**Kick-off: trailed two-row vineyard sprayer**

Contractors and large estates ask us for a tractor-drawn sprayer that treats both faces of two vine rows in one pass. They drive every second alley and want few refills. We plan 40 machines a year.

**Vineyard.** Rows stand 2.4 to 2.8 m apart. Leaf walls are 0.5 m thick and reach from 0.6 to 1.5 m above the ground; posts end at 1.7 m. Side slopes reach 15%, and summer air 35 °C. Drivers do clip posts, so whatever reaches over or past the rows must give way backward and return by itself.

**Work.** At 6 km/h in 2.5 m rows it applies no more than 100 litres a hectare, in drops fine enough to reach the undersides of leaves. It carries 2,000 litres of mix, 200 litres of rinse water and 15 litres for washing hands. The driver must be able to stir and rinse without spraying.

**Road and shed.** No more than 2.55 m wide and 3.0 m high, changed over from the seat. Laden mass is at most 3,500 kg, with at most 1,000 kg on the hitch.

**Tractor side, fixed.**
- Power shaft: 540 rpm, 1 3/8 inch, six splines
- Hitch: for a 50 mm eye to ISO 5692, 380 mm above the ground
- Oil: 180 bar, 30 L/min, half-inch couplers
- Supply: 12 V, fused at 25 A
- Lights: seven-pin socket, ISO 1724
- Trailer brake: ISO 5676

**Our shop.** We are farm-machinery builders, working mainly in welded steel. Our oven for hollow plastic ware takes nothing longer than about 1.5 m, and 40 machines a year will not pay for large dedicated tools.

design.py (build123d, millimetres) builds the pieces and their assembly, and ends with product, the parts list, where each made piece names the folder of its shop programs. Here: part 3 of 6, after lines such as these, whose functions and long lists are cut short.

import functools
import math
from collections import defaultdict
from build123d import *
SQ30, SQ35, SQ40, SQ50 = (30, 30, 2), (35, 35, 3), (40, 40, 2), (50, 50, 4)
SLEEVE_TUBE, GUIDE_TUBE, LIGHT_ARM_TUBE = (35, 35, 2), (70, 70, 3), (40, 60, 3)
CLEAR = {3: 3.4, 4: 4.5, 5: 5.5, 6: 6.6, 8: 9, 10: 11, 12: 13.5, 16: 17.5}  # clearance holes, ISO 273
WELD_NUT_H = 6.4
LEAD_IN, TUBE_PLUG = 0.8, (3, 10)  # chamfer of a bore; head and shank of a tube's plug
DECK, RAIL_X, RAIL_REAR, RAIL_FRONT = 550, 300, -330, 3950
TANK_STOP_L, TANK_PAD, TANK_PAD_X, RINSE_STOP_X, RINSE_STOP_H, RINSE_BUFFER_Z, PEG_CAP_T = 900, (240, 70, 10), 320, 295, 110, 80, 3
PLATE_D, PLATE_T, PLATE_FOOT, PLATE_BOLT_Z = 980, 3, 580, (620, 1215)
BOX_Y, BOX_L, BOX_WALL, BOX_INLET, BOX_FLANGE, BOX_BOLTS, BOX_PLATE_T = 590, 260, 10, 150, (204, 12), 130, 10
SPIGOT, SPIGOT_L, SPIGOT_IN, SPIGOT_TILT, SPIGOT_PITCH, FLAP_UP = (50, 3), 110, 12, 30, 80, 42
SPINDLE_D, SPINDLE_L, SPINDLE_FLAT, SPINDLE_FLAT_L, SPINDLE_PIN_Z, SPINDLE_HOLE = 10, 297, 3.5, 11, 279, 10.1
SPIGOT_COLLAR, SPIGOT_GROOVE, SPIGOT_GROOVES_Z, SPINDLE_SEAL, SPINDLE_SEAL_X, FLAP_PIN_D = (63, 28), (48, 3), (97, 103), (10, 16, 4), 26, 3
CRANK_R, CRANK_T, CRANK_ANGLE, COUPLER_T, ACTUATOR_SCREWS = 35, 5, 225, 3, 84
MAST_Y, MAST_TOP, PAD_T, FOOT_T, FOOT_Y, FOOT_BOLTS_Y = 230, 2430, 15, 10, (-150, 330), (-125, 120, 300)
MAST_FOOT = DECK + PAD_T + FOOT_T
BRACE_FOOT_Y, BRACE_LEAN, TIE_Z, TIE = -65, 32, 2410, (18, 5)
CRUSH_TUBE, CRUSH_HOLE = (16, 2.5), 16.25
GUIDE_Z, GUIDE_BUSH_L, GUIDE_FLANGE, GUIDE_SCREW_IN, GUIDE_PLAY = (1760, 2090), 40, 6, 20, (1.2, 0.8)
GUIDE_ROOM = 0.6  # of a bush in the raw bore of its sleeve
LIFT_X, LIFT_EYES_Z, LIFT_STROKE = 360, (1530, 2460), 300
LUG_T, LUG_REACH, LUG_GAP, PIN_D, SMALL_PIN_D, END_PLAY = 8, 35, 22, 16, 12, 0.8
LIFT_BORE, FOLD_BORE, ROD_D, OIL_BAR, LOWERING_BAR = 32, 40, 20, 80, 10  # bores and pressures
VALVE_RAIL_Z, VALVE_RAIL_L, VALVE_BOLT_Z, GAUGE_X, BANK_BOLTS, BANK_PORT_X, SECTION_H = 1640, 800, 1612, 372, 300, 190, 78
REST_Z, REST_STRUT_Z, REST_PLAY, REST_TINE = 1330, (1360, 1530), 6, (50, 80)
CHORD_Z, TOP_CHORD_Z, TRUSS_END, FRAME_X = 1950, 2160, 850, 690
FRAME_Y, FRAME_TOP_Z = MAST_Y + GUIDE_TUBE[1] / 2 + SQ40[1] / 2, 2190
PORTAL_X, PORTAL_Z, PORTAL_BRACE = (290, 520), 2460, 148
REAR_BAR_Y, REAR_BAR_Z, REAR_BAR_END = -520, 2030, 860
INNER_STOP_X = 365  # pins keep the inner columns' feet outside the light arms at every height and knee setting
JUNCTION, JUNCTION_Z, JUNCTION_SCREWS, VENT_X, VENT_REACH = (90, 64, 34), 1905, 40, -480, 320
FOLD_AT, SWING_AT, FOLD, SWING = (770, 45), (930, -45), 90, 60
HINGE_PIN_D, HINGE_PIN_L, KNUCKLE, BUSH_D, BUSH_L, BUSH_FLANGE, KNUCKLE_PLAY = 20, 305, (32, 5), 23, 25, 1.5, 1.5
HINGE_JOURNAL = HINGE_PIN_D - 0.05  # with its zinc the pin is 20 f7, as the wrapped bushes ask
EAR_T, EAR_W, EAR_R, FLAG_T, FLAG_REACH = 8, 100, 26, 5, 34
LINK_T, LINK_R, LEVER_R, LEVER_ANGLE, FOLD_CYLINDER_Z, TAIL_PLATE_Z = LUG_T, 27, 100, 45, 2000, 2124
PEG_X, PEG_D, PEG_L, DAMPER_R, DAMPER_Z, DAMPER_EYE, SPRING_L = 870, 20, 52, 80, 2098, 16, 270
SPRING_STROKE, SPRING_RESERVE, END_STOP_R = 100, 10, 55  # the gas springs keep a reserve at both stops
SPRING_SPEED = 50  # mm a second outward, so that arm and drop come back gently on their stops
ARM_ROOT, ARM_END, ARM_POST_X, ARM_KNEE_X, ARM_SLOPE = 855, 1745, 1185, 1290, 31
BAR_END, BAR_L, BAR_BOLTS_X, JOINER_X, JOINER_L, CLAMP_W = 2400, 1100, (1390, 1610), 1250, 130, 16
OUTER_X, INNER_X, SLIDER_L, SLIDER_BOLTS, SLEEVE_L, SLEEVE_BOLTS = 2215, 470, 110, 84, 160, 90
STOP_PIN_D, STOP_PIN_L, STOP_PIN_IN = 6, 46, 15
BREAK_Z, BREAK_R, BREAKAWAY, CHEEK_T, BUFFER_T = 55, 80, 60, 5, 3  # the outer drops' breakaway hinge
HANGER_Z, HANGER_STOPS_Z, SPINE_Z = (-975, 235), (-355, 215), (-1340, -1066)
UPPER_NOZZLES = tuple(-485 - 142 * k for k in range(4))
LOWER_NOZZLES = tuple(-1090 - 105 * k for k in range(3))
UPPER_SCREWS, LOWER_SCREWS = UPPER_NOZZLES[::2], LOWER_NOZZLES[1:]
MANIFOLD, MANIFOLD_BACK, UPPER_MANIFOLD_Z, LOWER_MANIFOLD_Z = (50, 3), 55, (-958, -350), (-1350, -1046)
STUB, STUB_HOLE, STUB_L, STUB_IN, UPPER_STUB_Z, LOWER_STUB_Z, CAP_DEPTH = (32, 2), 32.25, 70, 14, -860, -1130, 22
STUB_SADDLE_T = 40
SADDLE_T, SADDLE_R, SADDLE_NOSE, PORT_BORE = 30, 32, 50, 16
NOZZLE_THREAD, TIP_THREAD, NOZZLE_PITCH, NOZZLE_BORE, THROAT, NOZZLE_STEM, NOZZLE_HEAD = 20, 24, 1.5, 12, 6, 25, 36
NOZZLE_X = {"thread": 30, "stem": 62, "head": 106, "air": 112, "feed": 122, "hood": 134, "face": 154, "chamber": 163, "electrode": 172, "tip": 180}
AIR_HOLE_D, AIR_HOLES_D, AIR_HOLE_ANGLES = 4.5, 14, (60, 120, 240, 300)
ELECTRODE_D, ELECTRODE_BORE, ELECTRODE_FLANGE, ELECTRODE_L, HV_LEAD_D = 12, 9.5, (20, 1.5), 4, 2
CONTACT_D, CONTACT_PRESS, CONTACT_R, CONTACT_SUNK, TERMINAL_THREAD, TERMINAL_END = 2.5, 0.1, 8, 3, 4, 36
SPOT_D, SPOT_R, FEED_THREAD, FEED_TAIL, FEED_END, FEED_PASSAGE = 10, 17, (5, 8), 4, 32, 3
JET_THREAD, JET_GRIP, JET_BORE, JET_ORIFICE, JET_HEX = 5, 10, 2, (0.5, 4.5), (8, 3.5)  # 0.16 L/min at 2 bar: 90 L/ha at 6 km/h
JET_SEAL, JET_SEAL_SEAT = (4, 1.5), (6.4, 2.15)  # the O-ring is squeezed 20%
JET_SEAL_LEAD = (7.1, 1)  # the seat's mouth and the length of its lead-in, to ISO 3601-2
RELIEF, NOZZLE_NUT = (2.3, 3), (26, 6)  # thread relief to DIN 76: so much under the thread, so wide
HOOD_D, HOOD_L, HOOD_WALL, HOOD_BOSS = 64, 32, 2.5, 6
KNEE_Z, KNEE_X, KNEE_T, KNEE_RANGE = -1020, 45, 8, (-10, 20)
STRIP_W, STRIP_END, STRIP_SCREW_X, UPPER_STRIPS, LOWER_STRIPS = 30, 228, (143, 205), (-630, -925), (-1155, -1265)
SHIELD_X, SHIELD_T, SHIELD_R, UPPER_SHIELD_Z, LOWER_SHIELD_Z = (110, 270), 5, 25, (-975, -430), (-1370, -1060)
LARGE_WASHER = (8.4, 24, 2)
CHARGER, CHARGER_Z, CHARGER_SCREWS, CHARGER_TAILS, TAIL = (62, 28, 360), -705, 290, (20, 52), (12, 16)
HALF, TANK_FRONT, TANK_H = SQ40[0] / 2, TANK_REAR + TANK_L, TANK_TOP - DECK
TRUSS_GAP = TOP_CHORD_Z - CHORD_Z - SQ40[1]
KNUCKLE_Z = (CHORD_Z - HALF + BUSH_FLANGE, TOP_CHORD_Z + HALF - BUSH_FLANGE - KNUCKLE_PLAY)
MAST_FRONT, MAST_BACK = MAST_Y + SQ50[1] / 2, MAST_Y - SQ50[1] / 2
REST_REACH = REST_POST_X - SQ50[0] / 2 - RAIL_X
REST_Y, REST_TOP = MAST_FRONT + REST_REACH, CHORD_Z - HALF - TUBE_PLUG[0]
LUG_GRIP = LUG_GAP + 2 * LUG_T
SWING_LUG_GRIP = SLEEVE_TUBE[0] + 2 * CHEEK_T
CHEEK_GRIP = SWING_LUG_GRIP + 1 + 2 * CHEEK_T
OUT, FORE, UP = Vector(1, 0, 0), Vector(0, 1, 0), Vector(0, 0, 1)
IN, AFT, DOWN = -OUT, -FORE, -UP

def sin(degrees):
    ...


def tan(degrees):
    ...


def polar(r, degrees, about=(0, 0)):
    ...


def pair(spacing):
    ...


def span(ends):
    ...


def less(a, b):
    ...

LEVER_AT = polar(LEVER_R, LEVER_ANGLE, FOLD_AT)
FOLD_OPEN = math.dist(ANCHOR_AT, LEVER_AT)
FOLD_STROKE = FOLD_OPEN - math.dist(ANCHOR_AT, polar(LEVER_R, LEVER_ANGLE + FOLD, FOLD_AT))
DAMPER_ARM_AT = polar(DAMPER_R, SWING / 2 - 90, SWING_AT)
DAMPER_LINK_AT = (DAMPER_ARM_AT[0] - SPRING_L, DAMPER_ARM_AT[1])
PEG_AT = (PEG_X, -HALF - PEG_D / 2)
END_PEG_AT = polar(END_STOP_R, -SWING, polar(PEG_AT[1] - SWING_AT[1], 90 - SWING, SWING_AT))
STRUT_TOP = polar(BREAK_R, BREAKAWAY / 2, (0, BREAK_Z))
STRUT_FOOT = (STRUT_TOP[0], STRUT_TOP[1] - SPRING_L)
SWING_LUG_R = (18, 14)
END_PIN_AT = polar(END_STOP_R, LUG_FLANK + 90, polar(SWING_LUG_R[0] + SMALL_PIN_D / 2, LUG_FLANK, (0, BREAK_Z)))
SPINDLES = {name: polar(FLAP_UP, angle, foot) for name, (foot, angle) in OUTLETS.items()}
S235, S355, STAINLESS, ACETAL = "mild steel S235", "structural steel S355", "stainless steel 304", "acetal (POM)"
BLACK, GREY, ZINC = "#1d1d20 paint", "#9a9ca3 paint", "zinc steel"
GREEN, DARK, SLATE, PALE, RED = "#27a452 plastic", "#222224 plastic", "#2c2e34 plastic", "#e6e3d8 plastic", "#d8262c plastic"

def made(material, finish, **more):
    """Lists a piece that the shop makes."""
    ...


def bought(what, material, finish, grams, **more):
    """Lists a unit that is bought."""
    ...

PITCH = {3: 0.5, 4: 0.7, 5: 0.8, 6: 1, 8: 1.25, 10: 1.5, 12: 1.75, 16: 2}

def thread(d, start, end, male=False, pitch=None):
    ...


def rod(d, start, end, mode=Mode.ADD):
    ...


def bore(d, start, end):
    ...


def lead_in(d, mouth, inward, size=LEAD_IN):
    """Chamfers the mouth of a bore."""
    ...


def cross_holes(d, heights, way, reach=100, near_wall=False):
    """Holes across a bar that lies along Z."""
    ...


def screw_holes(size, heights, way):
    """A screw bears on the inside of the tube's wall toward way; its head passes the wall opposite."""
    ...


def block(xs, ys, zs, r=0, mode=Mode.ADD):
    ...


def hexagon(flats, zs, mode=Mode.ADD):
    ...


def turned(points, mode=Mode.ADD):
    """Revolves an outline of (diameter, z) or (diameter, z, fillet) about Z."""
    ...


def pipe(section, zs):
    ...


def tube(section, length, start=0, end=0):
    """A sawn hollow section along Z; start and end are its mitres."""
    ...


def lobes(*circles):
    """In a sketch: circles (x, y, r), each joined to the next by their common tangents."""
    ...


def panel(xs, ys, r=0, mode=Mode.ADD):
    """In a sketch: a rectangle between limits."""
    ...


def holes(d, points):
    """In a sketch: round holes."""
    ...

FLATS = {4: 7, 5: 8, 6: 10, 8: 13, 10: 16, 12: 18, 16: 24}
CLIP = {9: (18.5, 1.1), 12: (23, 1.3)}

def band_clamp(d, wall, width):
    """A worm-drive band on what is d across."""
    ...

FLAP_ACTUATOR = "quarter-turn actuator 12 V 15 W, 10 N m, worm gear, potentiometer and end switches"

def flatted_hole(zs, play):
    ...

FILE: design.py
@made("PA12", PALE)
def make_flap():
    """A butterfly disc in the YZ plane, pinned to its spindle along Z. The pin is driven through the spigot's mouth: along the rib if the flap is open, across it if shut."""
    d = SPIGOT[0] - 2 * SPIGOT[1] - 0.6
    with BuildPart() as part:
        rod(d, (-1.25, 0, 0), (1.25, 0, 0))
        rod(SPINDLE_D + 7, (0, 0, -d / 2), (0, 0, d / 2))
        rod(FLAP_PIN_D + 5, (0, -d / 2, 0), (0, d / 2, 0))
        Sphere(d / 2, rotation=(0, 90, 0), mode=Mode.INTERSECT)
        bore(SPINDLE_D + 0.2, (0, 0, -d), (0, 0, d))
        for way in (OUT, FORE):
            cross_holes(FLAP_PIN_D + 0.4, [0], way)
    return part.part


CRANK_FACE = BOX_L / 2 + BOX_PLATE_T + 1 + CRANK_T
SPINDLE = [(0, 0), (SPINDLE_D - 2 * LEAD_IN, 0), (SPINDLE_D, 2 * LEAD_IN), (SPINDLE_D, SPINDLE_L), (0, SPINDLE_L)]
FLAP_PINS_Z = [SPINDLE_L - CRANK_FACE + y for y in (-SPIGOT_PITCH, 0, SPIGOT_PITCH)]


@made(STAINLESS, "steel")
def make_flap_spindle():
    """It is round wherever it passes a seal; the actuator takes the flat on its end."""
    with BuildPart() as part:
        turned(SPINDLE)
        block((SPINDLE_FLAT, SPINDLE_D), pair(SPINDLE_D), (0, SPINDLE_FLAT_L), mode=Mode.SUBTRACT)
        cross_holes(FLAP_PIN_D, [SPINDLE_PIN_Z], OUT)
        cross_holes(FLAP_PIN_D, FLAP_PINS_Z, FORE)
    return part.part


@made(STAINLESS, "steel")
def make_flap_crank():
    with BuildPart() as part:
        with BuildSketch():
            lobes((0, 0, 11), (CRANK_R, 0, 8))
            holes(SPINDLE_D + 0.1, [(0, 0)])
            holes(5, [(CRANK_R, 0)])
        extrude(amount=CRANK_T / 2, both=True)
    return part.part


@made(S235, ZINC)
def make_flap_coupler():
    """It keeps the three cranks parallel."""
    corners = list(SPINDLES.values())
    with BuildPart() as part:
        with BuildSketch():
            lobes(*[(*at, 9) for at in corners + corners[:1]])
            holes(6.25, corners)
        extrude(amount=COUPLER_T / 2, both=True)
    return part.part


def shoulder_screw(d, shoulder, core, length):
    turned([(0, -length), (core, -length), (core, 0), (d, 0), (d, shoulder), (1.6 * d, shoulder), (1.6 * d, shoulder + 0.7 * d), (0, shoulder + 0.7 * d)])
    hexagon(d / 2, (shoulder + 0.3 * d, shoulder + d), Mode.SUBTRACT)


@bought("shoulder screw 6x4, M5", STAINLESS, "steel", 4, threads=[thread(5, (0, 0, 0), (0, 0, -CRANK_T), True)])
def make_crank_pin():
    with BuildPart() as part:
        shoulder_screw(6, COUPLER_T + 1, 5, CRANK_T)
    return part.part


@bought("spring pin ISO 8752 3x16", "stainless spring steel 301", "steel", 0.5)
def make_spindle_pin():
    with BuildPart() as part:
        pipe((FLAP_PIN_D + 0.08, 0.6), pair(16))
    return part.part

@bought(FLAP_ACTUATOR, "PA6-GF30", "#30507c plastic", 650)
def make_flap_actuator():
    with BuildPart() as part:
        block(pair(ACTUATOR_SCREWS + 18), pair(26), (0, 6), 6)
        block(pair(66), (-24, 52), (0, 72), 10)
        turned([(0, 0), (18.1, 0), (18.1, 18), (26, 18), (26, 26.4), (0, 26.4)], Mode.SUBTRACT)
        for x in pair(ACTUATOR_SCREWS):
            bore(CLEAR[5], (x, 0, 0), (x, 0, 6))
    return part.part


@bought(FLAP_ACTUATOR, STAINLESS, "steel", 50)
def make_actuator_output():
    with BuildPart() as part:
        turned([(0, 1), (18, 1), (18, 18.2), (25, 18.2), (25, 26.2), (0, 26.2)])
        flatted_hole((0, SPINDLE_L - BOX_L - 2 * BOX_PLATE_T - CRANK_T - 0.5), 0.1)
    return part.part


@bought("cap for 50 mm tube, with band clamp", "rubber EPDM", "black rubber", 45)
def make_spigot_cap():
    grip, outside = 0.95 * SPIGOT[0], SPIGOT[0] + 6
    with BuildPart() as part:
        turned([(0, 0), (grip, 0), (grip, -30), (outside, -30), (outside, 5, 2), (0, 5)])
        pipe((outside + 2, 1), (-22, -10))
        rod(11, (outside / 2 + 5, -14, -16), (outside / 2 + 5, 14, -16))
    return part.part


# ---------------------------------------------------------------- masts
@made(S355, BLACK)
def make_mast():
    with BuildPart() as part:
        tube(SQ50, MAST_TOP - MAST_FOOT)
        cross_holes(CRUSH_HOLE, [z - MAST_FOOT for z in (*PLATE_BOLT_Z, VALVE_BOLT_Z)], FORE)
        cross_holes(CLEAR[6], [TIE_Z - MAST_FOOT], AFT, near_wall=True)
    return part.part


@made(S235, BLACK)
def make_crush_sleeve():
    """Welded into the mast and dressed flush, it takes a bolt's clamping force."""
    with BuildPart() as part:
        pipe(CRUSH_TUBE, pair(SQ50[1]))
    return part.part


@made(S235, BLACK)
def make_mast_foot():
    with BuildPart() as part:
        with BuildSketch():
            panel(pair(GUIDE_TUBE[0]), FOOT_Y, 8)
            holes(CLEAR[12], [(0, y) for y in FOOT_BOLTS_Y])
        extrude(amount=FOOT_T / 2, both=True)
    return part.part


@made(S235, BLACK)
def make_mast_brace():
    with BuildPart() as part:
        tube(SQ40, (MAST_BACK - BRACE_FOOT_Y) / sin(BRACE_LEAN), BRACE_LEAN, BRACE_LEAN - 90)
    return part.part


@made(S235, BLACK)
def make_mast_tie():
    with BuildPart() as part:
        with BuildSketch():
            lobes(*[(x, 0, TIE[0] / 2) for x in pair(2 * RAIL_X)])
            holes(CLEAR[6], [(x, 0) for x in pair(2 * RAIL_X)])
        extrude(amount=TIE[1] / 2, both=True)
    return part.part


@made(S355, BLACK)
def make_rest_strut():
    """Two make a stiff frame with mast and post, which bears the whole boom and the cylinders' pull."""
    with BuildPart() as part:
        tube(SQ35, REST_REACH / sin(45), 45, -45)
    return part.part


@made(S355, BLACK)
def make_rest_post():
    """The folded arm is let down on the rubber plug in its top."""
    with BuildPart() as part:
        tube(SQ50, REST_TOP - REST_Z)
    return part.part


@made(S355, BLACK)
def make_rest_fork():
    """Its funnel gathers an arm that is 45 mm off, and its slot locks the arm against swinging out; the lift's check valves keep the arm down in it.
    Y = 0 is the post's top."""
    gap, (wide, high) = HALF + REST_PLAY / 2, REST_TINE
    with BuildPart() as part:
        with BuildSketch() as face:
            right = [(gap, 0), (gap, 25), (gap + wide - 3, high + 4), (gap + wide + 6, high - 10), (gap + 26, -10), (SQ50[0] / 2 - 8, -70)]
            Polygon(*[(-x, y) for x, y in right], *reversed(right), align=None)
            fillet(face.vertices(), 2.5)
        extrude(amount=LUG_T / 2, both=True)
    return part.part


def tube_plug(section):
    (w, h, wall), (head, shank) = section, TUBE_PLUG
    block(pair(w), pair(h), (0, head), 2 * wall)
    block(pair(1.02 * (w - 2 * wall)), pair(1.02 * (h - 2 * wall)), (-shank, 0), wall + 1)
    block(pair(w - 2 * wall - 6), pair(h - 2 * wall - 6), (-shank, 0), wall, Mode.SUBTRACT)


@bought("plug for square tube 50x4", "rubber EPDM", DARK, 14)
def make_mast_plug():
    with BuildPart() as part:
        tube_plug(SQ50)
    return part.part


@bought("plug for square tube 40x2", "rubber EPDM", DARK, 9)
def make_tube_plug():
    with BuildPart() as part:
        tube_plug(SQ40)
    return part.part


def lug(foot):
    """It stands on X = 0, with a foot so wide."""
    with BuildSketch() as face:
        Polygon((0, -foot / 2), (LUG_REACH, -18), (LUG_REACH, 18), (0, foot / 2), align=None)
        lobes((LUG_REACH, 0, 18))
        holes(PIN_D + 0.2, [(LUG_REACH, 0)])
    extrude(face.sketch, amount=LUG_T / 2, both=True)


@made(S235, BLACK)
def make_cylinder_lug():
    with BuildPart() as part:
        lug(36)
    return part.part


@made(S235, BLACK)
def make_anchor_lug():
    """Its foot spans the guide sleeve from corner to corner."""
    with BuildPart() as part:
        lug(GUIDE_TUBE[0] - 4 * GUIDE_TUBE[2] - 6)
    return part.part


def clevis_pin(d, grip):
    """The outline of a headed pin with a groove to DIN 6799; Z = 0 lies under its head."""
    groove = 0.75 * d
    near, far = -grip - END_PLAY, -grip - END_PLAY - 0.05 - CLIP[groove][1]
    return [(0, 4), (d + 5, 4), (d + 6, 3.5), (d + 6, 0), (d - 0.05, 0),
            (d - 0.05, near), (groove, near), (groove, far), (d - 0.05, far), (d - 0.05, far - 2.5), (d - 2, far - 3.5), (0, far - 3.5)]


@made("steel C45", ZINC)
def make_cylinder_pin():
    with BuildPart() as part:
        turned(clevis_pin(PIN_D, LUG_GRIP))
    return part.part


def barrel(across, piston, rod_d, pin, eye_w, room):
    """A cylinder's tube along Z, with its eye at the origin and its pin along X. The piston travels in room."""
    eye = 2 * pin
    rod(eye, (-eye_w / 2, 0, 0), (eye_w / 2, 0, 0))
    rod(min(eye_w, eye) - 2, (0, 0, 0), (0, 0, eye))
    turned([(0, eye - 6), (across - 6, eye - 6), (across, eye - 3), (across, room[1] + 20), (across - 6, room[1] + 23), (rod_d + 0.1, room[1] + 23),
            (rod_d + 0.1, room[1]), (piston + 0.1, room[1]), (piston + 0.1, room[0]), (0, room[0])])
    bore(pin, (-eye_w, 0, 0), (eye_w, 0, 0))


def piston_rod(piston, rod_d, pin, eye_w, length, piston_z):
    """A cylinder's rod as it stands in its tube."""
    rod(2 * pin, (-eye_w / 2, 0, length), (eye_w / 2, 0, length))
    rod(min(rod_d, eye_w - 2), (0, 0, piston_z), (0, 0, length))
    turned([(0, piston_z), (piston, piston_z), (piston, piston_z + PISTON_T), (rod_d, piston_z + PISTON_T), (rod_d, length - 1.5 * pin), (0, length - 1.5 * pin)])
    bore(pin, (-eye_w, 0, length), (eye_w, 0, length))


def oil_ports(across, room, way):
    for z in (room[0] + 6, room[1] - 6):
        rod(16, UP * z + way * (across / 2 - 3), UP * z + way * (across / 2 + 12))


PISTON_T = 16
LIFT_ROOM, FOLD_ROOM = (90, 90 + PISTON_T + LIFT_STROKE), (150, 150 + PISTON_T + FOLD_STROKE)
END_SWITCH_D, END_SWITCH_REACH, END_SWITCH_Z = 12, 45, LIFT_ROOM[1] + 12  # it sits in the cylinder's head, over the upper port
SPRING_ROOM = (34, 34 + PISTON_T + SPRING_STROKE)
SPRING_PISTON = SPRING_ROOM[1] - PISTON_T - SPRING_RESERVE
LIFT_CYLINDER = f"hydraulic cylinder {LIFT_BORE}/{ROD_D}, stroke {LIFT_STROKE}, 180 bar, with restrictor, pilot check valve, and an inductive end switch 12 V that closes over the last 10 mm outward"
FOLD_CYLINDER = f"hydraulic cylinder {FOLD_BORE}/{ROD_D}, stroke {FOLD_STROKE:.0f}, 180 bar, with restrictors, pilot check valves, and a screwed rod eye with lock nut, 8 mm each way"
SPRING_DAMPING = f"free inward, damped to {SPRING_SPEED} mm/s outward over the whole stroke, in any position"
ARM_DAMPER = f"damped gas spring 28/14, stroke {SPRING_STROKE}, 2500 N, {SPRING_DAMPING}"
DROP_STRUT = f"damped gas spring 40/20, stroke {SPRING_STROKE}, 3500 N, {SPRING_DAMPING}"


@bought(LIFT_CYLINDER, S355, BLACK, 2350)
def make_lift_barrel():
    """Its end switch frees the folds only when the boom is up."""
    # The piston's collar, which the switch feels, is not drawn
    with BuildPart() as part:
        barrel(40, LIFT_BORE, ROD_D, PIN_D, LUG_GAP - 1, LIFT_ROOM)
        oil_ports(40, LIFT_ROOM, AFT)
        rod(END_SWITCH_D, UP * END_SWITCH_Z + AFT * 17, UP * END_SWITCH_Z + AFT * END_SWITCH_REACH)
    return part.part


@bought(LIFT_CYLINDER, "steel C45", "chrome", 2300)
def make_lift_rod():
    with BuildPart() as part:
        piston_rod(LIFT_BORE, ROD_D, PIN_D, LUG_GAP - 1, span(LIFT_EYES_Z), LIFT_ROOM[0])
    return part.part


@bought(FOLD_CYLINDER, S355, BLACK, 2600)
def make_fold_barrel():
    with BuildPart() as part:
        barrel(50, FOLD_BORE, ROD_D, PIN_D, LUG_GAP - 1, FOLD_ROOM)
        oil_ports(50, FOLD_ROOM, OUT)
    return part.part


@bought(FOLD_CYLINDER, "steel C45", "chrome", 800)
def make_fold_rod():
    """Its eye is screwed in or out until the folded arm stands over its fork, and then locked."""
    with BuildPart() as part:
        piston_rod(FOLD_BORE, ROD_D, PIN_D, LUG_GAP - 1, FOLD_OPEN, FOLD_ROOM[1] - PISTON_T)
        hexagon(FLATS[16], (FOLD_OPEN - 56, FOLD_OPEN - 48))
    return part.part


@bought(ARM_DAMPER, S235, ZINC, 350)
def make_damper_tube():
    with BuildPart() as part:
        barrel(28, 24, 14, SMALL_PIN_D, DAMPER_EYE, SPRING_ROOM)
    return part.part


@bought(ARM_DAMPER, "steel C45", "blackened steel", 170)
def make_damper_rod():
    with BuildPart() as part:
        piston_rod(24, 14, SMALL_PIN_D, DAMPER_EYE, SPRING_L, SPRING_PISTON)
    return part.part


@bought(DROP_STRUT, S235, BLACK, 650)
def make_strut_tube():
    with BuildPart() as part:
        barrel(40, 36, 20, SMALL_PIN_D, SWING_LUG_GRIP, SPRING_ROOM)
    return part.part


@bought(DROP_STRUT, "steel C45", "blackened steel", 400)
def make_strut_rod():
    with BuildPart() as part:
        piston_rod(36, 20, SMALL_PIN_D, SLEEVE_TUBE[0] - 1, SPRING_L, SPRING_PISTON)
    return part.part


# ---------------------------------------------------------------- centre frame
FRAME_GAP = FRAME_TOP_Z - CHORD_Z - SQ40[1]
DIAGONAL_FOOT, DIAGONAL_RUN = 235, 180
DIAGONAL_LEAN = math.degrees(math.atan(DIAGONAL_RUN / FRAME_GAP))


@made(S235, BLACK)
def make_guide_sleeve():
    with BuildPart() as part:
        tube(GUIDE_TUBE, span(GUIDE_Z))
        cross_holes(CLEAR[8], (GUIDE_SCREW_IN, span(GUIDE_Z) - GUIDE_SCREW_IN), OUT, near_wall=True)
    return part.part


@made("PA12", PALE)
def make_guide_bush():
    """It slides on three sides of the mast, and is open toward X so that it can be changed in place. A screw's tip keeps it in the sleeve."""
    outside = GUIDE_TUBE[0] - 2 * GUIDE_TUBE[2] - GUIDE_ROOM
    with BuildPart() as part:
        block(pair(outside), pair(outside), (0, GUIDE_BUSH_L), GUIDE_TUBE[2])
        chamfer(part.edges().group_by(Axis.Z)[-1], 1)
        block(pair(GUIDE_TUBE[0] - 1), pair(GUIDE_TUBE[0] - 1), (-GUIDE_FLANGE, 0), 2 * GUIDE_TUBE[2])
        block((-(SQ50[0] + GUIDE_PLAY[0]) / 2, SQ50[0]), pair(SQ50[1] + GUIDE_PLAY[1]), (-GUIDE_FLANGE, GUIDE_BUSH_L), 2 * SQ50[2], Mode.SUBTRACT)
        cross_holes(CLEAR[8], [GUIDE_SCREW_IN], FORE)
    return part.part


@made(S235, BLACK)
def make_frame_beam():
    """The hole takes the antenna's screw."""
    with BuildPart() as part:
        tube(SQ40, 2 * (FRAME_X + HALF))
        screw_holes(6, [FRAME_X + HALF], OUT)
    return part.part


@made(S235, BLACK)
def make_frame_post():
    with BuildPart() as part:
        tube(SQ40, FRAME_GAP)
    return part.part


@made(S235, BLACK)
def make_frame_diagonal():
    with BuildPart() as part:
        tube(SQ30, math.hypot(DIAGONAL_RUN, FRAME_GAP), DIAGONAL_LEAN, DIAGONAL_LEAN)
    return part.part


@made(S235, BLACK)
def make_portal_post():
    with BuildPart() as part:
        tube(SQ40, PORTAL_Z - FRAME_TOP_Z - HALF, 0, -45)
    return part.part


@made(S235, BLACK)
def make_portal_top():
    with BuildPart() as part:
        tube(SQ40, span(PORTAL_X), 45, -45)
    return part.part


@made(S235, BLACK)
def make_portal_brace():
    with BuildPart() as part:
        tube(SQ30, PORTAL_BRACE / sin(45), 45, -45)
    return part.part


@made(S355, BLACK)
def make_stand_off():
    with BuildPart() as part:
        tube(SQ40, FRAME_Y - 2 * HALF)
    return part.part


@made(S355, BLACK)
def make_centre_chord():
    """The hole takes the cradle of the vent hose."""
    with BuildPart() as part:
        tube(SQ40, 2 * TRUSS_END)
        screw_holes(6, [TRUSS_END + VENT_X], IN)
    return part.part


@made(S235, BLACK)
def make_truss_post():
    with BuildPart() as part:
        tube(SQ40, TRUSS_GAP)
    return part.part


@made(S355, BLACK)
def make_outrigger():
    with BuildPart() as part:
        tube(SQ40, -REAR_BAR_Y - HALF - SQ35[0] / 2)
    return part.part


@made(S235, BLACK)
def make_rear_bar():
    with BuildPart() as part:
        tube(SQ35, 2 * REAR_BAR_END)
        cross_holes(STOP_PIN_D, [REAR_BAR_END + side * x for side in (-1, 1) for x in (INNER_STOP_X, REAR_BAR_END - STOP_PIN_IN)], OUT)
    return part.part


# ---------------------------------------------------------------- arm hinges
SWING_FROM_FOLD = less(SWING_AT, FOLD_AT)


@made(S355, BLACK)
def make_hinge_ear():
    """The pin is at the origin, and the chord lies toward -Y."""
    back = -FOLD_AT[1] - HALF + 4
    with BuildPart() as part:
        with BuildSketch():
            for x in pair(EAR_W - 16):
                lobes((0, 0, EAR_R), (x, back + 8, 8))
            panel(pair(EAR_W - 16), (back, back + 16))
            Polygon((0, 0), (8 - EAR_W / 2, back + 8), (EAR_W / 2 - 8, back + 8), align=None)
            holes(HINGE_PIN_D + 0.3, [(0, 0)])
            holes(6, [(0, -FLAG_REACH)])
        extrude(amount=EAR_T / 2, both=True)
    return part.part


@made(S355, ZINC)
def make_hinge_pin():
    with BuildPart() as part:
        turned([(0, 0), (HINGE_PIN_D - 4, 0), (HINGE_JOURNAL, 4), (HINGE_JOURNAL, HINGE_PIN_L), (0, HINGE_PIN_L)])
    return part.part


@made(S235, ZINC)
def make_pin_flag():
    """Welded on the pin's head, it keeps the pin in and keeps it from turning."""
    with BuildPart() as part:
        with BuildSketch():
            lobes((0, 0, 17), (0, -FLAG_REACH, 12))
            holes(HINGE_PIN_D + 0.2, [(0, 0)])
            holes(CLEAR[6], [(0, -FLAG_REACH)])
        extrude(amount=FLAG_T / 2, both=True)
    return part.part


@made(S355, BLACK)
def make_knuckle():
    with BuildPart() as part:
        pipe(KNUCKLE, (0, span(KNUCKLE_Z)))
        for z, way in ((0, 1), (span(KNUCKLE_Z), -1)):
            bore(BUSH_D, (0, 0, z), (0, 0, z + way * (BUSH_L + 3)))
            lead_in(BUSH_D, UP * z, UP * way)
    return part.part


@bought("flanged wrapped bronze bush 20x23x25, PTFE-lined", "phosphor bronze", "bronze", 24)
def make_hinge_bush():
    with BuildPart() as part:
        inside, outside, end = HINGE_PIN_D + 0.08, BUSH_D + 0.06, BUSH_L - BUSH_FLANGE
        turned([(inside, -BUSH_FLANGE), (30, -BUSH_FLANGE), (30, 0), (outside, 0), (outside, end), (inside, end)])
    return part.part


def link_outline():
    """In a sketch: the web between both knuckles, with the fold pin at the origin."""
    lobes((0, 0, LINK_R), (*SWING_FROM_FOLD, LINK_R))
    lobes((*less(PEG_AT, FOLD_AT), PEG_D + 2))
    holes(KNUCKLE[0] + 0.3, [(0, 0), SWING_FROM_FOLD])
    holes(PEG_D + 0.2, [less(PEG_AT, FOLD_AT)])


def lever_outline():
    lobes((0, 0, LINK_R), (*less(LEVER_AT, FOLD_AT), 18))
    holes(PIN_D + 0.2, [less(LEVER_AT, FOLD_AT)])
    holes(KNUCKLE[0] + 0.3, [(0, 0)])


@made(S355, BLACK)
def make_lower_link_plate():
    with BuildPart() as part:
        with BuildSketch():
            lobes((*SWING_FROM_FOLD, LINK_R), (*less(END_PEG_AT, FOLD_AT), PEG_D + 2))
            holes(PEG_D + 0.2, [less(END_PEG_AT, FOLD_AT)])
            lever_outline()
            link_outline()
        extrude(amount=LINK_T / 2, both=True)
    return part.part


@made(S355, BLACK)
def make_fold_lever():
    with BuildPart() as part:
        with BuildSketch():
            lever_outline()
        extrude(amount=LINK_T / 2, both=True)
    return part.part


@made(S355, BLACK)
def make_upper_link_plate():
    with BuildPart() as part:
        with BuildSketch():
            lobes((0, 0, LINK_R), (*less(DAMPER_LINK_AT, FOLD_AT), 22))
            lobes((SWING_FROM_FOLD[0] / 2, SWING_FROM_FOLD[1] / 2, LINK_R - 2), (*less(DAMPER_LINK_AT, FOLD_AT), 22))
            link_outline()
            holes(SMALL_PIN_D + 0.2, [less(DAMPER_LINK_AT, FOLD_AT)])
        extrude(amount=LINK_T / 2, both=True)
    return part.part


@made(S355, BLACK)
def make_stop_peg():
    with BuildPart() as part:
        rod(PEG_D, (0, 0, 0), (0, 0, PEG_L))
    return part.part


@bought("round rubber cap 20 x 45", "rubber EPDM", DARK, 12)
def make_peg_cap():
    """Z = 0 is the peg's end, over which it is stretched."""
    with BuildPart() as part:
        rod(PEG_D + 2 * PEG_CAP_T, (0, 0, -45), (0, 0, PEG_CAP_T))
        fillet(part.edges().sort_by(Axis.Z)[-1], PEG_CAP_T)
        bore(PEG_D - 0.6, (0, 0, -45), (0, 0, 0))
    return part.part


def damper_stud(top):
    """The outline of a stud that is welded into a plate whose underside is at top; Z = 0 is the damper's axis."""
    seat = (DAMPER_EYE + END_PLAY) / 2
    pin = [(d, z + seat) for d, z in clevis_pin(SMALL_PIN_D, DAMPER_EYE)[4:]]
    return [(0, top + LINK_T), (SMALL_PIN_D, top + LINK_T), (SMALL_PIN_D, top), (20, top), (20, seat)] + pin


LINK_STUD = damper_stud(TAIL_PLATE_Z - LINK_T / 2 - DAMPER_Z)
ARM_STUD = damper_stud(TOP_CHORD_Z - HALF - LINK_T - DAMPER_Z)


@made(S355, BLACK)
def make_link_stud():
    with BuildPart() as part:
        turned(LINK_STUD)
    return part.part


@made(S355, BLACK)
def make_arm_stud():
    with BuildPart() as part:
        turned(ARM_STUD)
    return part.part


# ---------------------------------------------------------------- arms
@made(S355, BLACK)
def make_arm_chord():
    with BuildPart() as part:
        tube(SQ40, ARM_END - ARM_ROOT)
        screw_holes(8, [x - ARM_ROOT for x in BAR_BOLTS_X], OUT)
    return part.part


@made(S355, BLACK)
def make_arm_top_chord():
    with BuildPart() as part:
        tube(SQ40, ARM_KNEE_X - ARM_ROOT, 0, ARM_SLOPE / 2)
        screw_holes(6, [JOINER_X - ARM_ROOT], OUT)
    return part.part


@made(S355, BLACK)
def make_arm_brace():
    with BuildPart() as part:
        tube(SQ40, (TOP_CHORD_Z - CHORD_Z - HALF) / sin(ARM_SLOPE), -ARM_SLOPE / 2, 90 - ARM_SLOPE)
    return part.part


@made(S355, BLACK)
def make_damper_bracket():
    """The stud is at the origin."""
    chord = -DAMPER_ARM_AT[1]
    with BuildPart() as part:
        with BuildSketch():
            lobes((0, 0, 28), (22, chord - 16, 32))
            holes(SMALL_PIN_D + 0.2, [(0, 0)])
        extrude(amount=LINK_T / 2, both=True)
    return part.part


@made(S355, ZINC)
def make_extension_bar():
    """It lies in the chord's lower rear corner, where its load and the vines press it."""
    with BuildPart() as part:
        tube(SQ35, BAR_L)
        cross_holes(STOP_PIN_D, [BAR_L - STOP_PIN_IN], FORE)
        screw_holes(8, [x + BAR_L - BAR_END for x in BAR_BOLTS_X], OUT)
    return part.part


@bought("weld nut DIN 929 M8", S235, "steel", 5, threads=[thread(8, (0, 0, 0), (0, 0, WELD_NUT_H))])
def make_weld_nut():
    with BuildPart() as part:
        hexagon(14, (0, WELD_NUT_H))
        bore(8, (0, 0, 0), (0, 0, 8))
    return part.part


@bought("spring pin ISO 8752 6x46", "stainless spring steel 301", "steel", 6)
def make_stop_pin():
    with BuildPart() as part:
        pipe((STOP_PIN_D + 0.08, 1.2), pair(STOP_PIN_L))
    return part.part


@made(STAINLESS, "steel")
def make_hose_joiner():
    with BuildPart() as part:
        pipe((MANIFOLD[0], 1.5), pair(JOINER_L))
    return part.part


@bought("hose band clamp 50 to 70 mm", STAINLESS, "steel", 35)
def make_hose_clamp():
    # Drawn together with the hose wall that it squeezes
    with BuildPart() as part:
        band_clamp(MANIFOLD[0], 7, CLAMP_W)
    return part.part


@bought("hose band clamp 32 to 50 mm", STAINLESS, "steel", 25)
def make_stub_clamp():
    # Drawn together with the hose wall that it squeezes
    with BuildPart() as part:
        band_clamp(STUB[0], 4, CLAMP_W)
    return part.part


# ---------------------------------------------------------------- cross clamps
@made(S235, ZINC)
def make_slider():
    with BuildPart() as part:
        tube(SQ40, SLIDER_L)
        cross_holes(CLEAR[8], [SLIDER_L / 2 + z for z in pair(SLIDER_BOLTS)], OUT, near_wall=True)
    return part.part


@made(S235, ZINC)
def make_hanger_sleeve():
    with BuildPart() as part:
        tube(SLEEVE_TUBE, SLEEVE_L)
        cross_holes(CLEAR[8], [SLEEVE_L / 2 + z for z in pair(SLEEVE_BOLTS)], OUT, near_wall=True)
    return part.part


@made(S355, ZINC)
def make_breakaway_cheek():
    """The bar is at the origin; X runs forward and Y up. The pin in its elbow ends the swing."""
    with BuildPart() as part:
        with BuildSketch():
            lobes((0, BREAK_Z, 18), (*END_PIN_AT, 15), (*STRUT_FOOT, 14))
            Polygon((-18, BREAK_Z), (-18, HALF), (HALF, HALF), (HALF, -HALF), (END_PIN_AT[0] + 4, -HALF), END_PIN_AT, (0, BREAK_Z), align=None)
            panel(pair(2 * HALF), pair(2 * HALF), mode=Mode.SUBTRACT)
            holes(SMALL_PIN_D + 0.2, [(0, BREAK_Z), END_PIN_AT, STRUT_FOOT])
        extrude(amount=CHEEK_T / 2, both=True)
    return part.part


@made(S355, ZINC)
def make_swing_lug():
    """The bar is at the origin; X runs forward and Y up."""
    with BuildPart() as part:
        with BuildSketch():
            panel((-HALF - BUFFER_T - SLEEVE_TUBE[0] + 6, 0), (BREAK_Z - 18, BREAK_Z + 18))
            lobes((0, BREAK_Z, SWING_LUG_R[0]), (*STRUT_TOP, SWING_LUG_R[1]))
            holes(SMALL_PIN_D + 0.2, [(0, BREAK_Z), STRUT_TOP])
        extrude(amount=CHEEK_T / 2, both=True)
    return part.part


@made("steel C45", ZINC)
def make_cheek_pin():
    with BuildPart() as part:
        turned(clevis_pin(SMALL_PIN_D, CHEEK_GRIP))
    return part.part


@made("steel C45", ZINC)
def make_strut_pin():
    with BuildPart() as part:
        turned(clevis_pin(SMALL_PIN_D, SWING_LUG_GRIP))
    return part.part


@made("rubber EPDM", "black rubber")
def make_buffer():
    with BuildPart() as part:
        with BuildSketch():
            RectangleRounded(30, 30, 3)
        extrude(amount=BUFFER_T / 2, both=True)
    return part.part


# ---------------------------------------------------------------- nozzle columns
ANTI_DRIP = "clip-on anti-drip diaphragm valve with through hose tails and twin outlet"
FACE = SQ30[0] / 2
VALVE_TAIL, VALVE_TAIL_L, VALVE_OUTLET = Vector(14, -MANIFOLD[0] / 2 - 18, 0), 24, Vector(42, -MANIFOLD[0] / 2 - 18, 0)
VALVE_OUTLETS = (VALVE_OUTLET + UP * 6, VALVE_OUTLET + DOWN * 6)


@made(S355, ZINC)
def make_hanger():
    foot = HANGER_Z[0]
    with BuildPart() as part:
        tube(SQ30, span(HANGER_Z))
        cross_holes(STOP_PIN_D, [z - foot for z in HANGER_STOPS_Z], OUT)
        screw_holes(6, [CHARGER_Z + z - foot for z in pair(CHARGER_SCREWS)], OUT)
        screw_holes(6, [z - foot for z in UPPER_SCREWS], AFT)
    return part.part


@made(S355, ZINC)
def make_mirrored_hanger():
    with BuildPart() as part:
        add(mirror(make_hanger(), Plane.XZ, mode=Mode.PRIVATE))
    return part.part


@made(S235, ZINC)
def make_lower_spine():
    with BuildPart() as part:
        tube(SQ30, span(SPINE_Z))
        screw_holes(6, [z - SPINE_Z[0] for z in LOWER_SCREWS], OUT)
    return part.part


def strip_outline(z):
    panel((-FACE, STRIP_END - STRIP_W / 2), (z - STRIP_W / 2, z + STRIP_W / 2))
    lobes((STRIP_END - STRIP_W / 2, z, STRIP_W / 2))
    holes(8, [(x, z) for x in STRIP_SCREW_X])


@made(S235, "#c9b45c paint")
def make_guard_strip():
    with BuildPart() as part:
        with BuildSketch():
            strip_outline(0)
        extrude(amount=KNEE_T / 2, both=True)
    return part.part


@made(S355, ZINC)
def make_upper_knee_plate():
    """The knee's pivot is a round hole, and its clamp bolt runs in the curved slot. Its arm carries the guard."""
    pivot = (-KNEE_X, KNEE_Z)
    ends = [polar(2 * KNEE_X, a, pivot) for a in KNEE_RANGE]
    with BuildPart() as part:
        with BuildSketch():
            lobes((*pivot, 18), (0, UPPER_STRIPS[1] - 30, FACE), (*ends[1], 20), (*ends[0], 20), (*pivot, 18))
            Polygon(pivot, ends[0], ends[1], (0, UPPER_STRIPS[1] - 30), align=None)
            panel(pair(2 * FACE), (HANGER_Z[0], UPPER_STRIPS[1]))
            strip_outline(UPPER_STRIPS[1])
            holes(10.2, [pivot])
            SlotArc(Edge.make_circle(2 * KNEE_X, Plane(pivot), KNEE_RANGE[0] + 0.25, KNEE_RANGE[1] - 0.25), 8.8, mode=Mode.SUBTRACT)
        extrude(amount=KNEE_T / 2, both=True)
    return part.part


@made(S355, ZINC)
def make_lower_knee_plate():
    with BuildPart() as part:
        with BuildSketch():
            lobes((-KNEE_X, KNEE_Z, 16), (KNEE_X, KNEE_Z, 16), (0, SPINE_Z[1], FACE), (-KNEE_X, KNEE_Z, 16))
            Polygon((-KNEE_X, KNEE_Z), (0, SPINE_Z[1]), (KNEE_X, KNEE_Z), align=None)
            panel(pair(2 * FACE), (SPINE_Z[1] - 50, SPINE_Z[1]))
            holes(8, [(x, KNEE_Z) for x in pair(2 * KNEE_X)])
        extrude(amount=KNEE_T / 2, both=True)
    return part.part


@bought("shoulder screw 10x8.5, M8", STAINLESS, "steel", 15, threads=[thread(8, (0, 0, 0), (0, 0, -9), True)])
def make_knee_pivot():
    with BuildPart() as part:
        shoulder_screw(10, KNEE_T + 0.5, 8, 9)
    return part.part


def manifold(zs, nozzles, stub):
    pipe(MANIFOLD, zs)
    cross_holes(PORT_BORE, nozzles, OUT, near_wall=True)
    cross_holes(STUB_HOLE, [stub], IN, near_wall=True)


@made("PVC", PALE)
def make_upper_manifold():
    with BuildPart() as part:
        manifold(UPPER_MANIFOLD_Z, UPPER_NOZZLES, UPPER_STUB_Z)
    return part.part


@made("PVC", PALE)
def make_lower_manifold():
    with BuildPart() as part:
        manifold(LOWER_MANIFOLD_Z, LOWER_NOZZLES, LOWER_STUB_Z)
    return part.part


@made("PVC", PALE)
def make_hose_stub():
    with BuildPart() as part:
        pipe(STUB, (0, STUB_L))
    return part.part


def end_cap():
    turned([(0, 0), (MANIFOLD[0] + 0.1, 0), (MANIFOLD[0] + 0.1, -CAP_DEPTH), (MANIFOLD[0] + 8, -CAP_DEPTH), (MANIFOLD[0] + 8, 5, 3), (0, 5)])


@bought("PVC solvent-weld end cap 50 mm", "PVC", "#4a4a4c plastic", 30)
def make_end_cap():
    with BuildPart() as part:
        end_cap()
    return part.part


@bought("PVC solvent-weld end cap 50 mm with drain cock", "PVC", "#4a4a4c plastic", 55)
def make_drain_cap():
    with BuildPart() as part:
        end_cap()
        turned([(0, 5), (26, 5), (26, 34), (14, 38), (14, 54), (0, 54)])
        block((10, 26), pair(6), (14, 46))
    return part.part


def saddle_outline(foot):
    """In a sketch: a ring for the 50 mm tube, with a flat foot on +Y."""
    Circle(SADDLE_R)
    panel(pair(2 * FACE - 4), (0, foot))


def saddle_holes(foot):
    bore(MANIFOLD[0] + 0.3, (0, 0, -SADDLE_T), (0, 0, SADDLE_T))
    bore(6, (0, foot, 0), (0, 0, 0))


SADDLE_FOOT = MANIFOLD_BACK - FACE


@made("PVC", DARK)
def make_saddle():
    """It rings the manifold, is screwed to the hanger and takes a nozzle."""
    with BuildPart() as part:
        with BuildSketch() as face:
            saddle_outline(SADDLE_FOOT)
            panel((0, SADDLE_NOSE), pair(SADDLE_T))
            fillet([v for v in face.vertices() if abs(math.hypot(v.X, v.Y) - SADDLE_R) < 0.01 and v.X > -SADDLE_R + 1], 7)
        extrude(amount=SADDLE_T / 2, both=True)
        saddle_holes(SADDLE_FOOT)
        bore(NOZZLE_THREAD, (SADDLE_NOSE, 0, 0), (0, 0, 0))
    return part.part


@made("PVC", PALE)
def make_stub_saddle():
    """It is cemented round the manifold, and its socket holds the hose stub over 25 mm."""
    with BuildPart() as part:
        with BuildSketch() as face:
            Circle(SADDLE_R)
            panel((-SADDLE_NOSE, 0), pair(STUB_SADDLE_T))
            fillet([v for v in face.vertices() if abs(math.hypot(v.X, v.Y) - SADDLE_R) < 0.01 and v.X < -1], 7)
        extrude(amount=STUB_SADDLE_T / 2, both=True)
        bore(MANIFOLD[0] + 0.3, (0, 0, -STUB_SADDLE_T), (0, 0, STUB_SADDLE_T))
        bore(STUB_HOLE, (-SADDLE_NOSE, 0, 0), (0, 0, 0))
    return part.part


@made(ACETAL, DARK)
def make_hose_cradle():
    with BuildPart() as part:
        with BuildSketch() as face:
            saddle_outline(SADDLE_FOOT)
            fillet([v for v in face.vertices() if 1 < v.Y < SADDLE_FOOT - 1], 7)
        extrude(amount=SADDLE_T / 2, both=True)
        saddle_holes(SADDLE_FOOT)
    return part.part


def tapped(d, mouth, inward, screw, drilled):
    """A blind hole for a screw so long: tapped two pitches further, and drilled so deep."""
    bore(d, mouth, Vector(mouth) + inward * (screw + 2 * PITCH[d]))
    bore(d - PITCH[d], mouth, Vector(mouth) + inward * drilled)

def nozzle_outline():
    x = NOZZLE_X
    return [(NOZZLE_BORE, x["thread"]), (NOZZLE_THREAD - 2, x["thread"]), (NOZZLE_THREAD, x["thread"] + 1), (NOZZLE_THREAD, x["stem"]), (NOZZLE_STEM, x["stem"]),
            (NOZZLE_STEM, x["head"] - 10), (NOZZLE_HEAD, x["head"]), (NOZZLE_HEAD, x["hood"]), (TIP_THREAD, x["hood"]), (TIP_THREAD, x["face"] - 1), (TIP_THREAD - 2, x["face"]),
            (0, x["face"]), (0, x["air"] + 0.3 * NOZZLE_BORE), (NOZZLE_BORE, x["air"])]


LIQUID_FLOOR, CONTACT_FLOOR, TIP_START = NOZZLE_X["feed"] - 3, NOZZLE_X["feed"] - 4, NOZZLE_X["hood"] + HOOD_BOSS
CONTACT_TIP, TERMINAL_REACH = NOZZLE_X["chamber"] - ELECTRODE_FLANGE[1], SPOT_R - CONTACT_R - (CONTACT_D + CONTACT_PRESS) / 2
TERMINAL_GRIP, FEED_DRILLED, TERMINAL_DRILLED = 6, SPOT_R - 6, SPOT_R - CONTACT_R + 1
NOZZLE_RELIEFS = {NOZZLE_THREAD: (NOZZLE_X["stem"] - RELIEF[1], NOZZLE_X["stem"]), TIP_THREAD: (NOZZLE_X["hood"], NOZZLE_X["hood"] + RELIEF[1])}
NOZZLE_THREADS = {NOZZLE_THREAD: (NOZZLE_X["thread"], NOZZLE_RELIEFS[NOZZLE_THREAD][0]), TIP_THREAD: (NOZZLE_RELIEFS[TIP_THREAD][1], NOZZLE_X["face"])}
JET_MOUTH, FEED_MOUTH, TERMINAL_MOUTH = UP * NOZZLE_X["face"], UP * NOZZLE_X["feed"] + OUT * SPOT_R, UP * NOZZLE_X["feed"] + IN * SPOT_R
JET_SEAL_CONE = [(JET_SEAL_LEAD[0], JET_MOUTH.Z), (JET_SEAL_SEAT[0], JET_MOUTH.Z - JET_SEAL_LEAD[1])]


@made(ACETAL, "#38342f plastic", threads=[thread(d, (0, 0, a), (0, 0, b), True, NOZZLE_PITCH) for d, (a, b) in NOZZLE_THREADS.items()]
      + [thread(JET_THREAD, JET_MOUTH + DOWN * JET_SEAL_SEAT[1], JET_MOUTH + DOWN * (JET_GRIP + 2 * PITCH[JET_THREAD]))])
def make_nozzle_body():
    """The liquid runs down its middle, and the air through four holes round that. The feed enters from above, and the high voltage from below,
    behind the hood. Z counts from the manifold's axis."""
    face = NOZZLE_X["face"]
    with BuildPart() as part:
        turned(nozzle_outline())
        for d, (near, far) in NOZZLE_RELIEFS.items():
            turned([(d - RELIEF[0], near), (HOOD_D, near), (HOOD_D, far), (d - RELIEF[0], far)], Mode.SUBTRACT)
        tapped(JET_THREAD, JET_MOUTH, DOWN, JET_GRIP, face - LIQUID_FLOOR)
        bore(JET_SEAL_SEAT[0], JET_MOUTH, JET_MOUTH + DOWN * JET_SEAL_SEAT[1])
        turned([(0, face), *JET_SEAL_CONE, (0, face - JET_SEAL_LEAD[1])], Mode.SUBTRACT)
        for at in (polar(AIR_HOLES_D / 2, angle) for angle in AIR_HOLE_ANGLES):
            bore(AIR_HOLE_D, (*at, NOZZLE_X["head"]), (*at, face))
        bore(CONTACT_D, (-CONTACT_R, 0, CONTACT_FLOOR), (-CONTACT_R, 0, face))
        for mouth, outward in ((FEED_MOUTH, OUT), (TERMINAL_MOUTH, IN)):
            bore(SPOT_D, mouth, mouth + outward * SPOT_R)
        tapped(FEED_THREAD[0], FEED_MOUTH, IN, FEED_THREAD[1], FEED_DRILLED)
        bore(FEED_PASSAGE, FEED_MOUTH, UP * NOZZLE_X["feed"])
        tapped(TERMINAL_THREAD, TERMINAL_MOUTH, OUT, TERMINAL_GRIP, TERMINAL_DRILLED)
    return part.part


@bought("lock nut M20x1.5", "PA6", DARK, 2, threads=[thread(NOZZLE_THREAD, (0, 0, 0), (0, 0, NOZZLE_NUT[1]), pitch=NOZZLE_PITCH)])
def make_nozzle_nut():
    """It locks a nozzle with its feed tail upward."""
    with BuildPart() as part:
        hexagon(NOZZLE_NUT[0], (0, NOZZLE_NUT[1]))
        bore(NOZZLE_THREAD, (0, 0, 0), (0, 0, NOZZLE_NUT[1]))
    return part.part


def hood_outline():
    """A cup with an even wall and 2 degrees of draft, round a short boss."""
    inside, boss, lean, core = HOOD_D - 2 * HOOD_WALL, TIP_THREAD + 2 * HOOD_WALL, 2 * tan(2), TIP_THREAD + 0.3
    return [(core + lean * HOOD_BOSS, 0), (HOOD_D - lean * HOOD_L, 0, 11), (HOOD_D, HOOD_L), (inside, HOOD_L), (inside - lean * (HOOD_L - HOOD_WALL), HOOD_WALL, 11 - HOOD_WALL),
            (boss, HOOD_WALL, 1), (boss - lean * (HOOD_BOSS - HOOD_WALL), HOOD_BOSS), (core, HOOD_BOSS)]


@made(ACETAL, "#ece6a0 plastic")
def make_nozzle_hood():
    """It keeps returning drops off the nozzle and its lead."""
    with BuildPart() as part:
        turned(hood_outline())
    return part.part


TIP_D, TIP_CORE, TIP_THREAD_END = (30, 14), TIP_THREAD - NOZZLE_PITCH, NOZZLE_X["face"] + 2.5
ELECTRODE_SEAT, ELECTRODE_END = ELECTRODE_D - 0.1, NOZZLE_X["electrode"] + ELECTRODE_L


@made(ACETAL, "#38342f plastic", threads=[thread(TIP_THREAD, (0, 0, TIP_START), (0, 0, TIP_THREAD_END), pitch=NOZZLE_PITCH)])
def make_nozzle_tip():
    """It clamps the hood, holds the electrode and forms the throat. No lead enters it, so it unscrews freely for cleaning."""
    chamber, end = NOZZLE_X["chamber"], NOZZLE_X["tip"]
    with BuildPart() as part:
        turned([(TIP_THREAD, TIP_START), (TIP_D[0], TIP_START), (TIP_D[0], chamber), (TIP_D[1], end), (THROAT, end), (THROAT, ELECTRODE_END),
                (ELECTRODE_SEAT, ELECTRODE_END), (ELECTRODE_SEAT, chamber), (TIP_CORE, chamber), (TIP_CORE, TIP_THREAD_END), (TIP_THREAD, TIP_THREAD_END)])
    return part.part


ELECTRODE = [(ELECTRODE_BORE, CONTACT_TIP), (ELECTRODE_FLANGE[0], CONTACT_TIP), (ELECTRODE_FLANGE[0], NOZZLE_X["chamber"]), (ELECTRODE_D, NOZZLE_X["chamber"]),
             (ELECTRODE_D, ELECTRODE_END - 0.7), (ELECTRODE_D - 1, ELECTRODE_END - 0.2), (THROAT, ELECTRODE_END - 0.2), (THROAT, NOZZLE_X["electrode"]),
             (ELECTRODE_BORE, NOZZLE_X["electrode"] - 0.3 * (ELECTRODE_BORE - THROAT))]


@made("stainless steel 316", "steel")
def make_electrode():
    """It rings the place where the earthed liquid breaks up, and so charges the drops by induction. A knurl holds it in the tip,
    and the contact pin bears on its flange however the tip is turned."""
    with BuildPart() as part:
        turned(ELECTRODE)
    return part.part


@bought("spring contact pin 2.6 x 45, stainless, 3 N at 2 mm of its 4 mm stroke", STAINLESS, "steel", 1)
def make_contact_pin():
    """It carries the high voltage through the nozzle body to the electrode, in dry air."""
    # Barrel and plunger are drawn as one, pressed in 2 mm
    barrel_end = NOZZLE_X["face"] - CONTACT_SUNK
    with BuildPart() as part:
        turned([(0, CONTACT_FLOOR), (CONTACT_D - 0.6, CONTACT_FLOOR), (CONTACT_D + CONTACT_PRESS, CONTACT_FLOOR + 0.5), (CONTACT_D + CONTACT_PRESS, barrel_end),
                (1.5, barrel_end), (1.5, CONTACT_TIP, 0.4), (0, CONTACT_TIP)])
    return part.part


@bought("high-voltage terminal 3 kV: contact screw M4, and crimped push-on socket in a silicone boot that seals on the seat and grips the lead", STAINLESS, DARK, 4,
        threads=[thread(TERMINAL_THREAD, (0, 0, 0), (0, 0, -TERMINAL_GRIP), True)])
def make_lead_terminal():
    """Its point is screwed against the contact pin."""
    top = TERMINAL_END - SPOT_R
    with BuildPart() as part:
        turned([(0, -TERMINAL_REACH), (2, -TERMINAL_REACH), (2, -TERMINAL_GRIP), (TERMINAL_THREAD, -TERMINAL_GRIP), (TERMINAL_THREAD, 0), (SPOT_D - 1, 0), (SPOT_D - 1, 9),
                (HV_LEAD_D + 2, top), (0, top)])
    return part.part


JET_L = NOZZLE_X["electrode"] - NOZZLE_X["face"]
JET = [(JET_BORE, -JET_GRIP), (JET_THREAD - 1, -JET_GRIP), (JET_THREAD, 0.5 - JET_GRIP), (JET_THREAD, -JET_SEAL_SEAT[1]), (JET_SEAL[0], -JET_SEAL_SEAT[1]), (JET_SEAL[0], 0),
       (5.6, 0), (5.6, JET_HEX[1]), (2, JET_L), (JET_ORIFICE[0], JET_L), (JET_ORIFICE[0], JET_L - JET_ORIFICE[1]),
       (JET_BORE, JET_L - JET_ORIFICE[1] - 0.3 * (JET_BORE - JET_ORIFICE[0]))]


@made("stainless steel 316", "steel", threads=[thread(JET_THREAD, (0, 0, -JET_SEAL_SEAT[1]), (0, 0, -JET_GRIP), True)])
def make_jet():
    """Its orifice meters each nozzle's own dose, and ends in the electrode's mouth. It screws into the nozzle's face, which is Z = 0, with an O-ring in its neck."""
    with BuildPart() as part:
        turned(JET)
        hexagon(JET_HEX[0], (0, JET_HEX[1]))
        bore(JET_BORE, (0, 0, 0), (0, 0, JET_HEX[1]))
    return part.part


@bought(f"ORING {JET_SEAL[0]}x{JET_SEAL[1]}", "rubber FKM", "black rubber", 0.1)
def make_jet_seal():
    with BuildPart() as part:
        Torus(sum(JET_SEAL) / 2, JET_SEAL[1] / 2)
    return part.part


@bought("barbed hose tail M5 with captive sealing ring, for 4 mm bore", "stainless steel 316", "steel", 3,
        threads=[thread(FEED_THREAD[0], (0, 0, 0), (0, 0, -FEED_THREAD[1]), True)])
def make_feed_tail():
    """It takes the liquid line, and seals on its spot face."""
    (d, length), top = FEED_THREAD, FEED_END - SPOT_R
    with BuildPart() as part:
        turned([(0, -length), (d, -length), (d, 0), (8, 0), (8, 1.5), (FEED_TAIL, 1.5), (FEED_TAIL, top - 4), (FEED_TAIL + 1, top - 4), (FEED_TAIL - 0.4, top), (0, top)])
        hexagon(7, (1.5, 5))
        bore(2.5, (0, 0, -length), (0, 0, top))
    return part.part


@bought(ANTI_DRIP, "PP", PALE, 60)
def make_anti_drip_valve():
    y = VALVE_TAIL.Y
    with BuildPart() as part:
        pipe((MANIFOLD[0] + 6, 3), pair(14))
        block(pair(16), (y, -MANIFOLD[0] / 2 - 1), pair(14))
        rod(26, (-10, y, 0), (30, y, 0))
        for outlet in VALVE_OUTLETS:
            rod(FEED_TAIL, (30, y, outlet.Z), outlet)
        rod(TAIL[0], VALVE_TAIL + DOWN * VALVE_TAIL_L, VALVE_TAIL + UP * VALVE_TAIL_L)
    return part.part


@bought(ANTI_DRIP, "PP", "#20b8a0 plastic", 8)
def make_valve_cap():
    y = VALVE_TAIL.Y
    with BuildPart() as part:
        rod(28, (-26, y, 0), (-10, y, 0))
    return part.part


@bought("blanking cap for a 12 mm hose tail, with ear clamp", "PP", DARK, 5)
def make_tail_cap():
    """It ends a column's liquid line."""
    with BuildPart() as part:
        turned([(0, 0), (TAIL[0], 0), (TAIL[0], -10), (TAIL[0] + 5, -10), (TAIL[0] + 5, 3, 1.5), (0, 3)])
    return part.part


@bought("blanking cap for a 4 mm hose tail, with ear clamp", "PP", DARK, 1)
def make_outlet_cap():
    """It shuts the spare outlet of a column's last valve."""
    with BuildPart() as part:
        turned([(0, 0), (FEED_TAIL, 0), (FEED_TAIL, -8), (FEED_TAIL + 3, -8), (FEED_TAIL + 3, 2, 1), (0, 2)])
    return part.part


@bought("potted induction charging module 12 V 3 W, seven outlets of 1.2 kV limited to 0.3 mA, with bleed resistor, "
        "an earthed stainless loop for the liquid, and a signal that fails if an outlet's current does",
        "PP", "#a4a4a6 plastic", 600,
        threads=[thread(6, (0, 0, z), (12, 0, z)) for z in pair(CHARGER_SCREWS)])
def make_charging_module():
    with BuildPart() as part:
        block((0, CHARGER[0]), pair(CHARGER[1]), pair(CHARGER[2]), 5)
        for x in CHARGER_TAILS:
            rod(TAIL[0], (x, 0, 0), (x, 0, CHARGER[2] / 2 + TAIL[1]))
        for z in pair(CHARGER_SCREWS):
            bore(6, (0, 0, z), (12, 0, z))
    return part.part


def shield(zs, strips):
    with BuildSketch() as face:
        panel(SHIELD_X, zs, SHIELD_R)
        holes(CLEAR[8], [(x, z) for x in STRIP_SCREW_X for z in strips])
    extrude(face.sketch, amount=SHIELD_T / 2, both=True)


@bought("large washer ISO 7093 M8", STAINLESS, "steel", 6)
def make_large_washer():
    hole, across, t = LARGE_WASHER
    with BuildPart() as part:
        pipe((across, (across - hole) / 2), (0, t))
    return part.part


@made("HDPE", "#2e2b27 plastic")
def make_upper_guard():
    with BuildPart() as part:
        shield(UPPER_SHIELD_Z, UPPER_STRIPS)
    return part.part


@made("HDPE", "#2e2b27 plastic")
def make_lower_guard():
    with BuildPart() as part:
        shield(LOWER_SHIELD_Z, LOWER_STRIPS)
    return part.part


# ---------------------------------------------------------------- valves and controls
VALVE_BANK = "valve bank: pressure filter 80 mesh, relief valve set to 6 bar with free return, motor regulator 12 V 12 W, flow meter, pressure sensor and four section valves"
CAB_UNIT = ("cab control box 12 V 3 W, CAN: display of pressure, dose, tank level and alarms, hold-to-run switches for lift and folds, "
            "switches for sections, pressure, blower, flaps and charging, and a wired stop button")
CONTROL_BOX = "enclosure IP67, 240 x 140 x 100, with gasket"
SECTION_X = tuple(62 * (k - 1.5) for k in range(4))
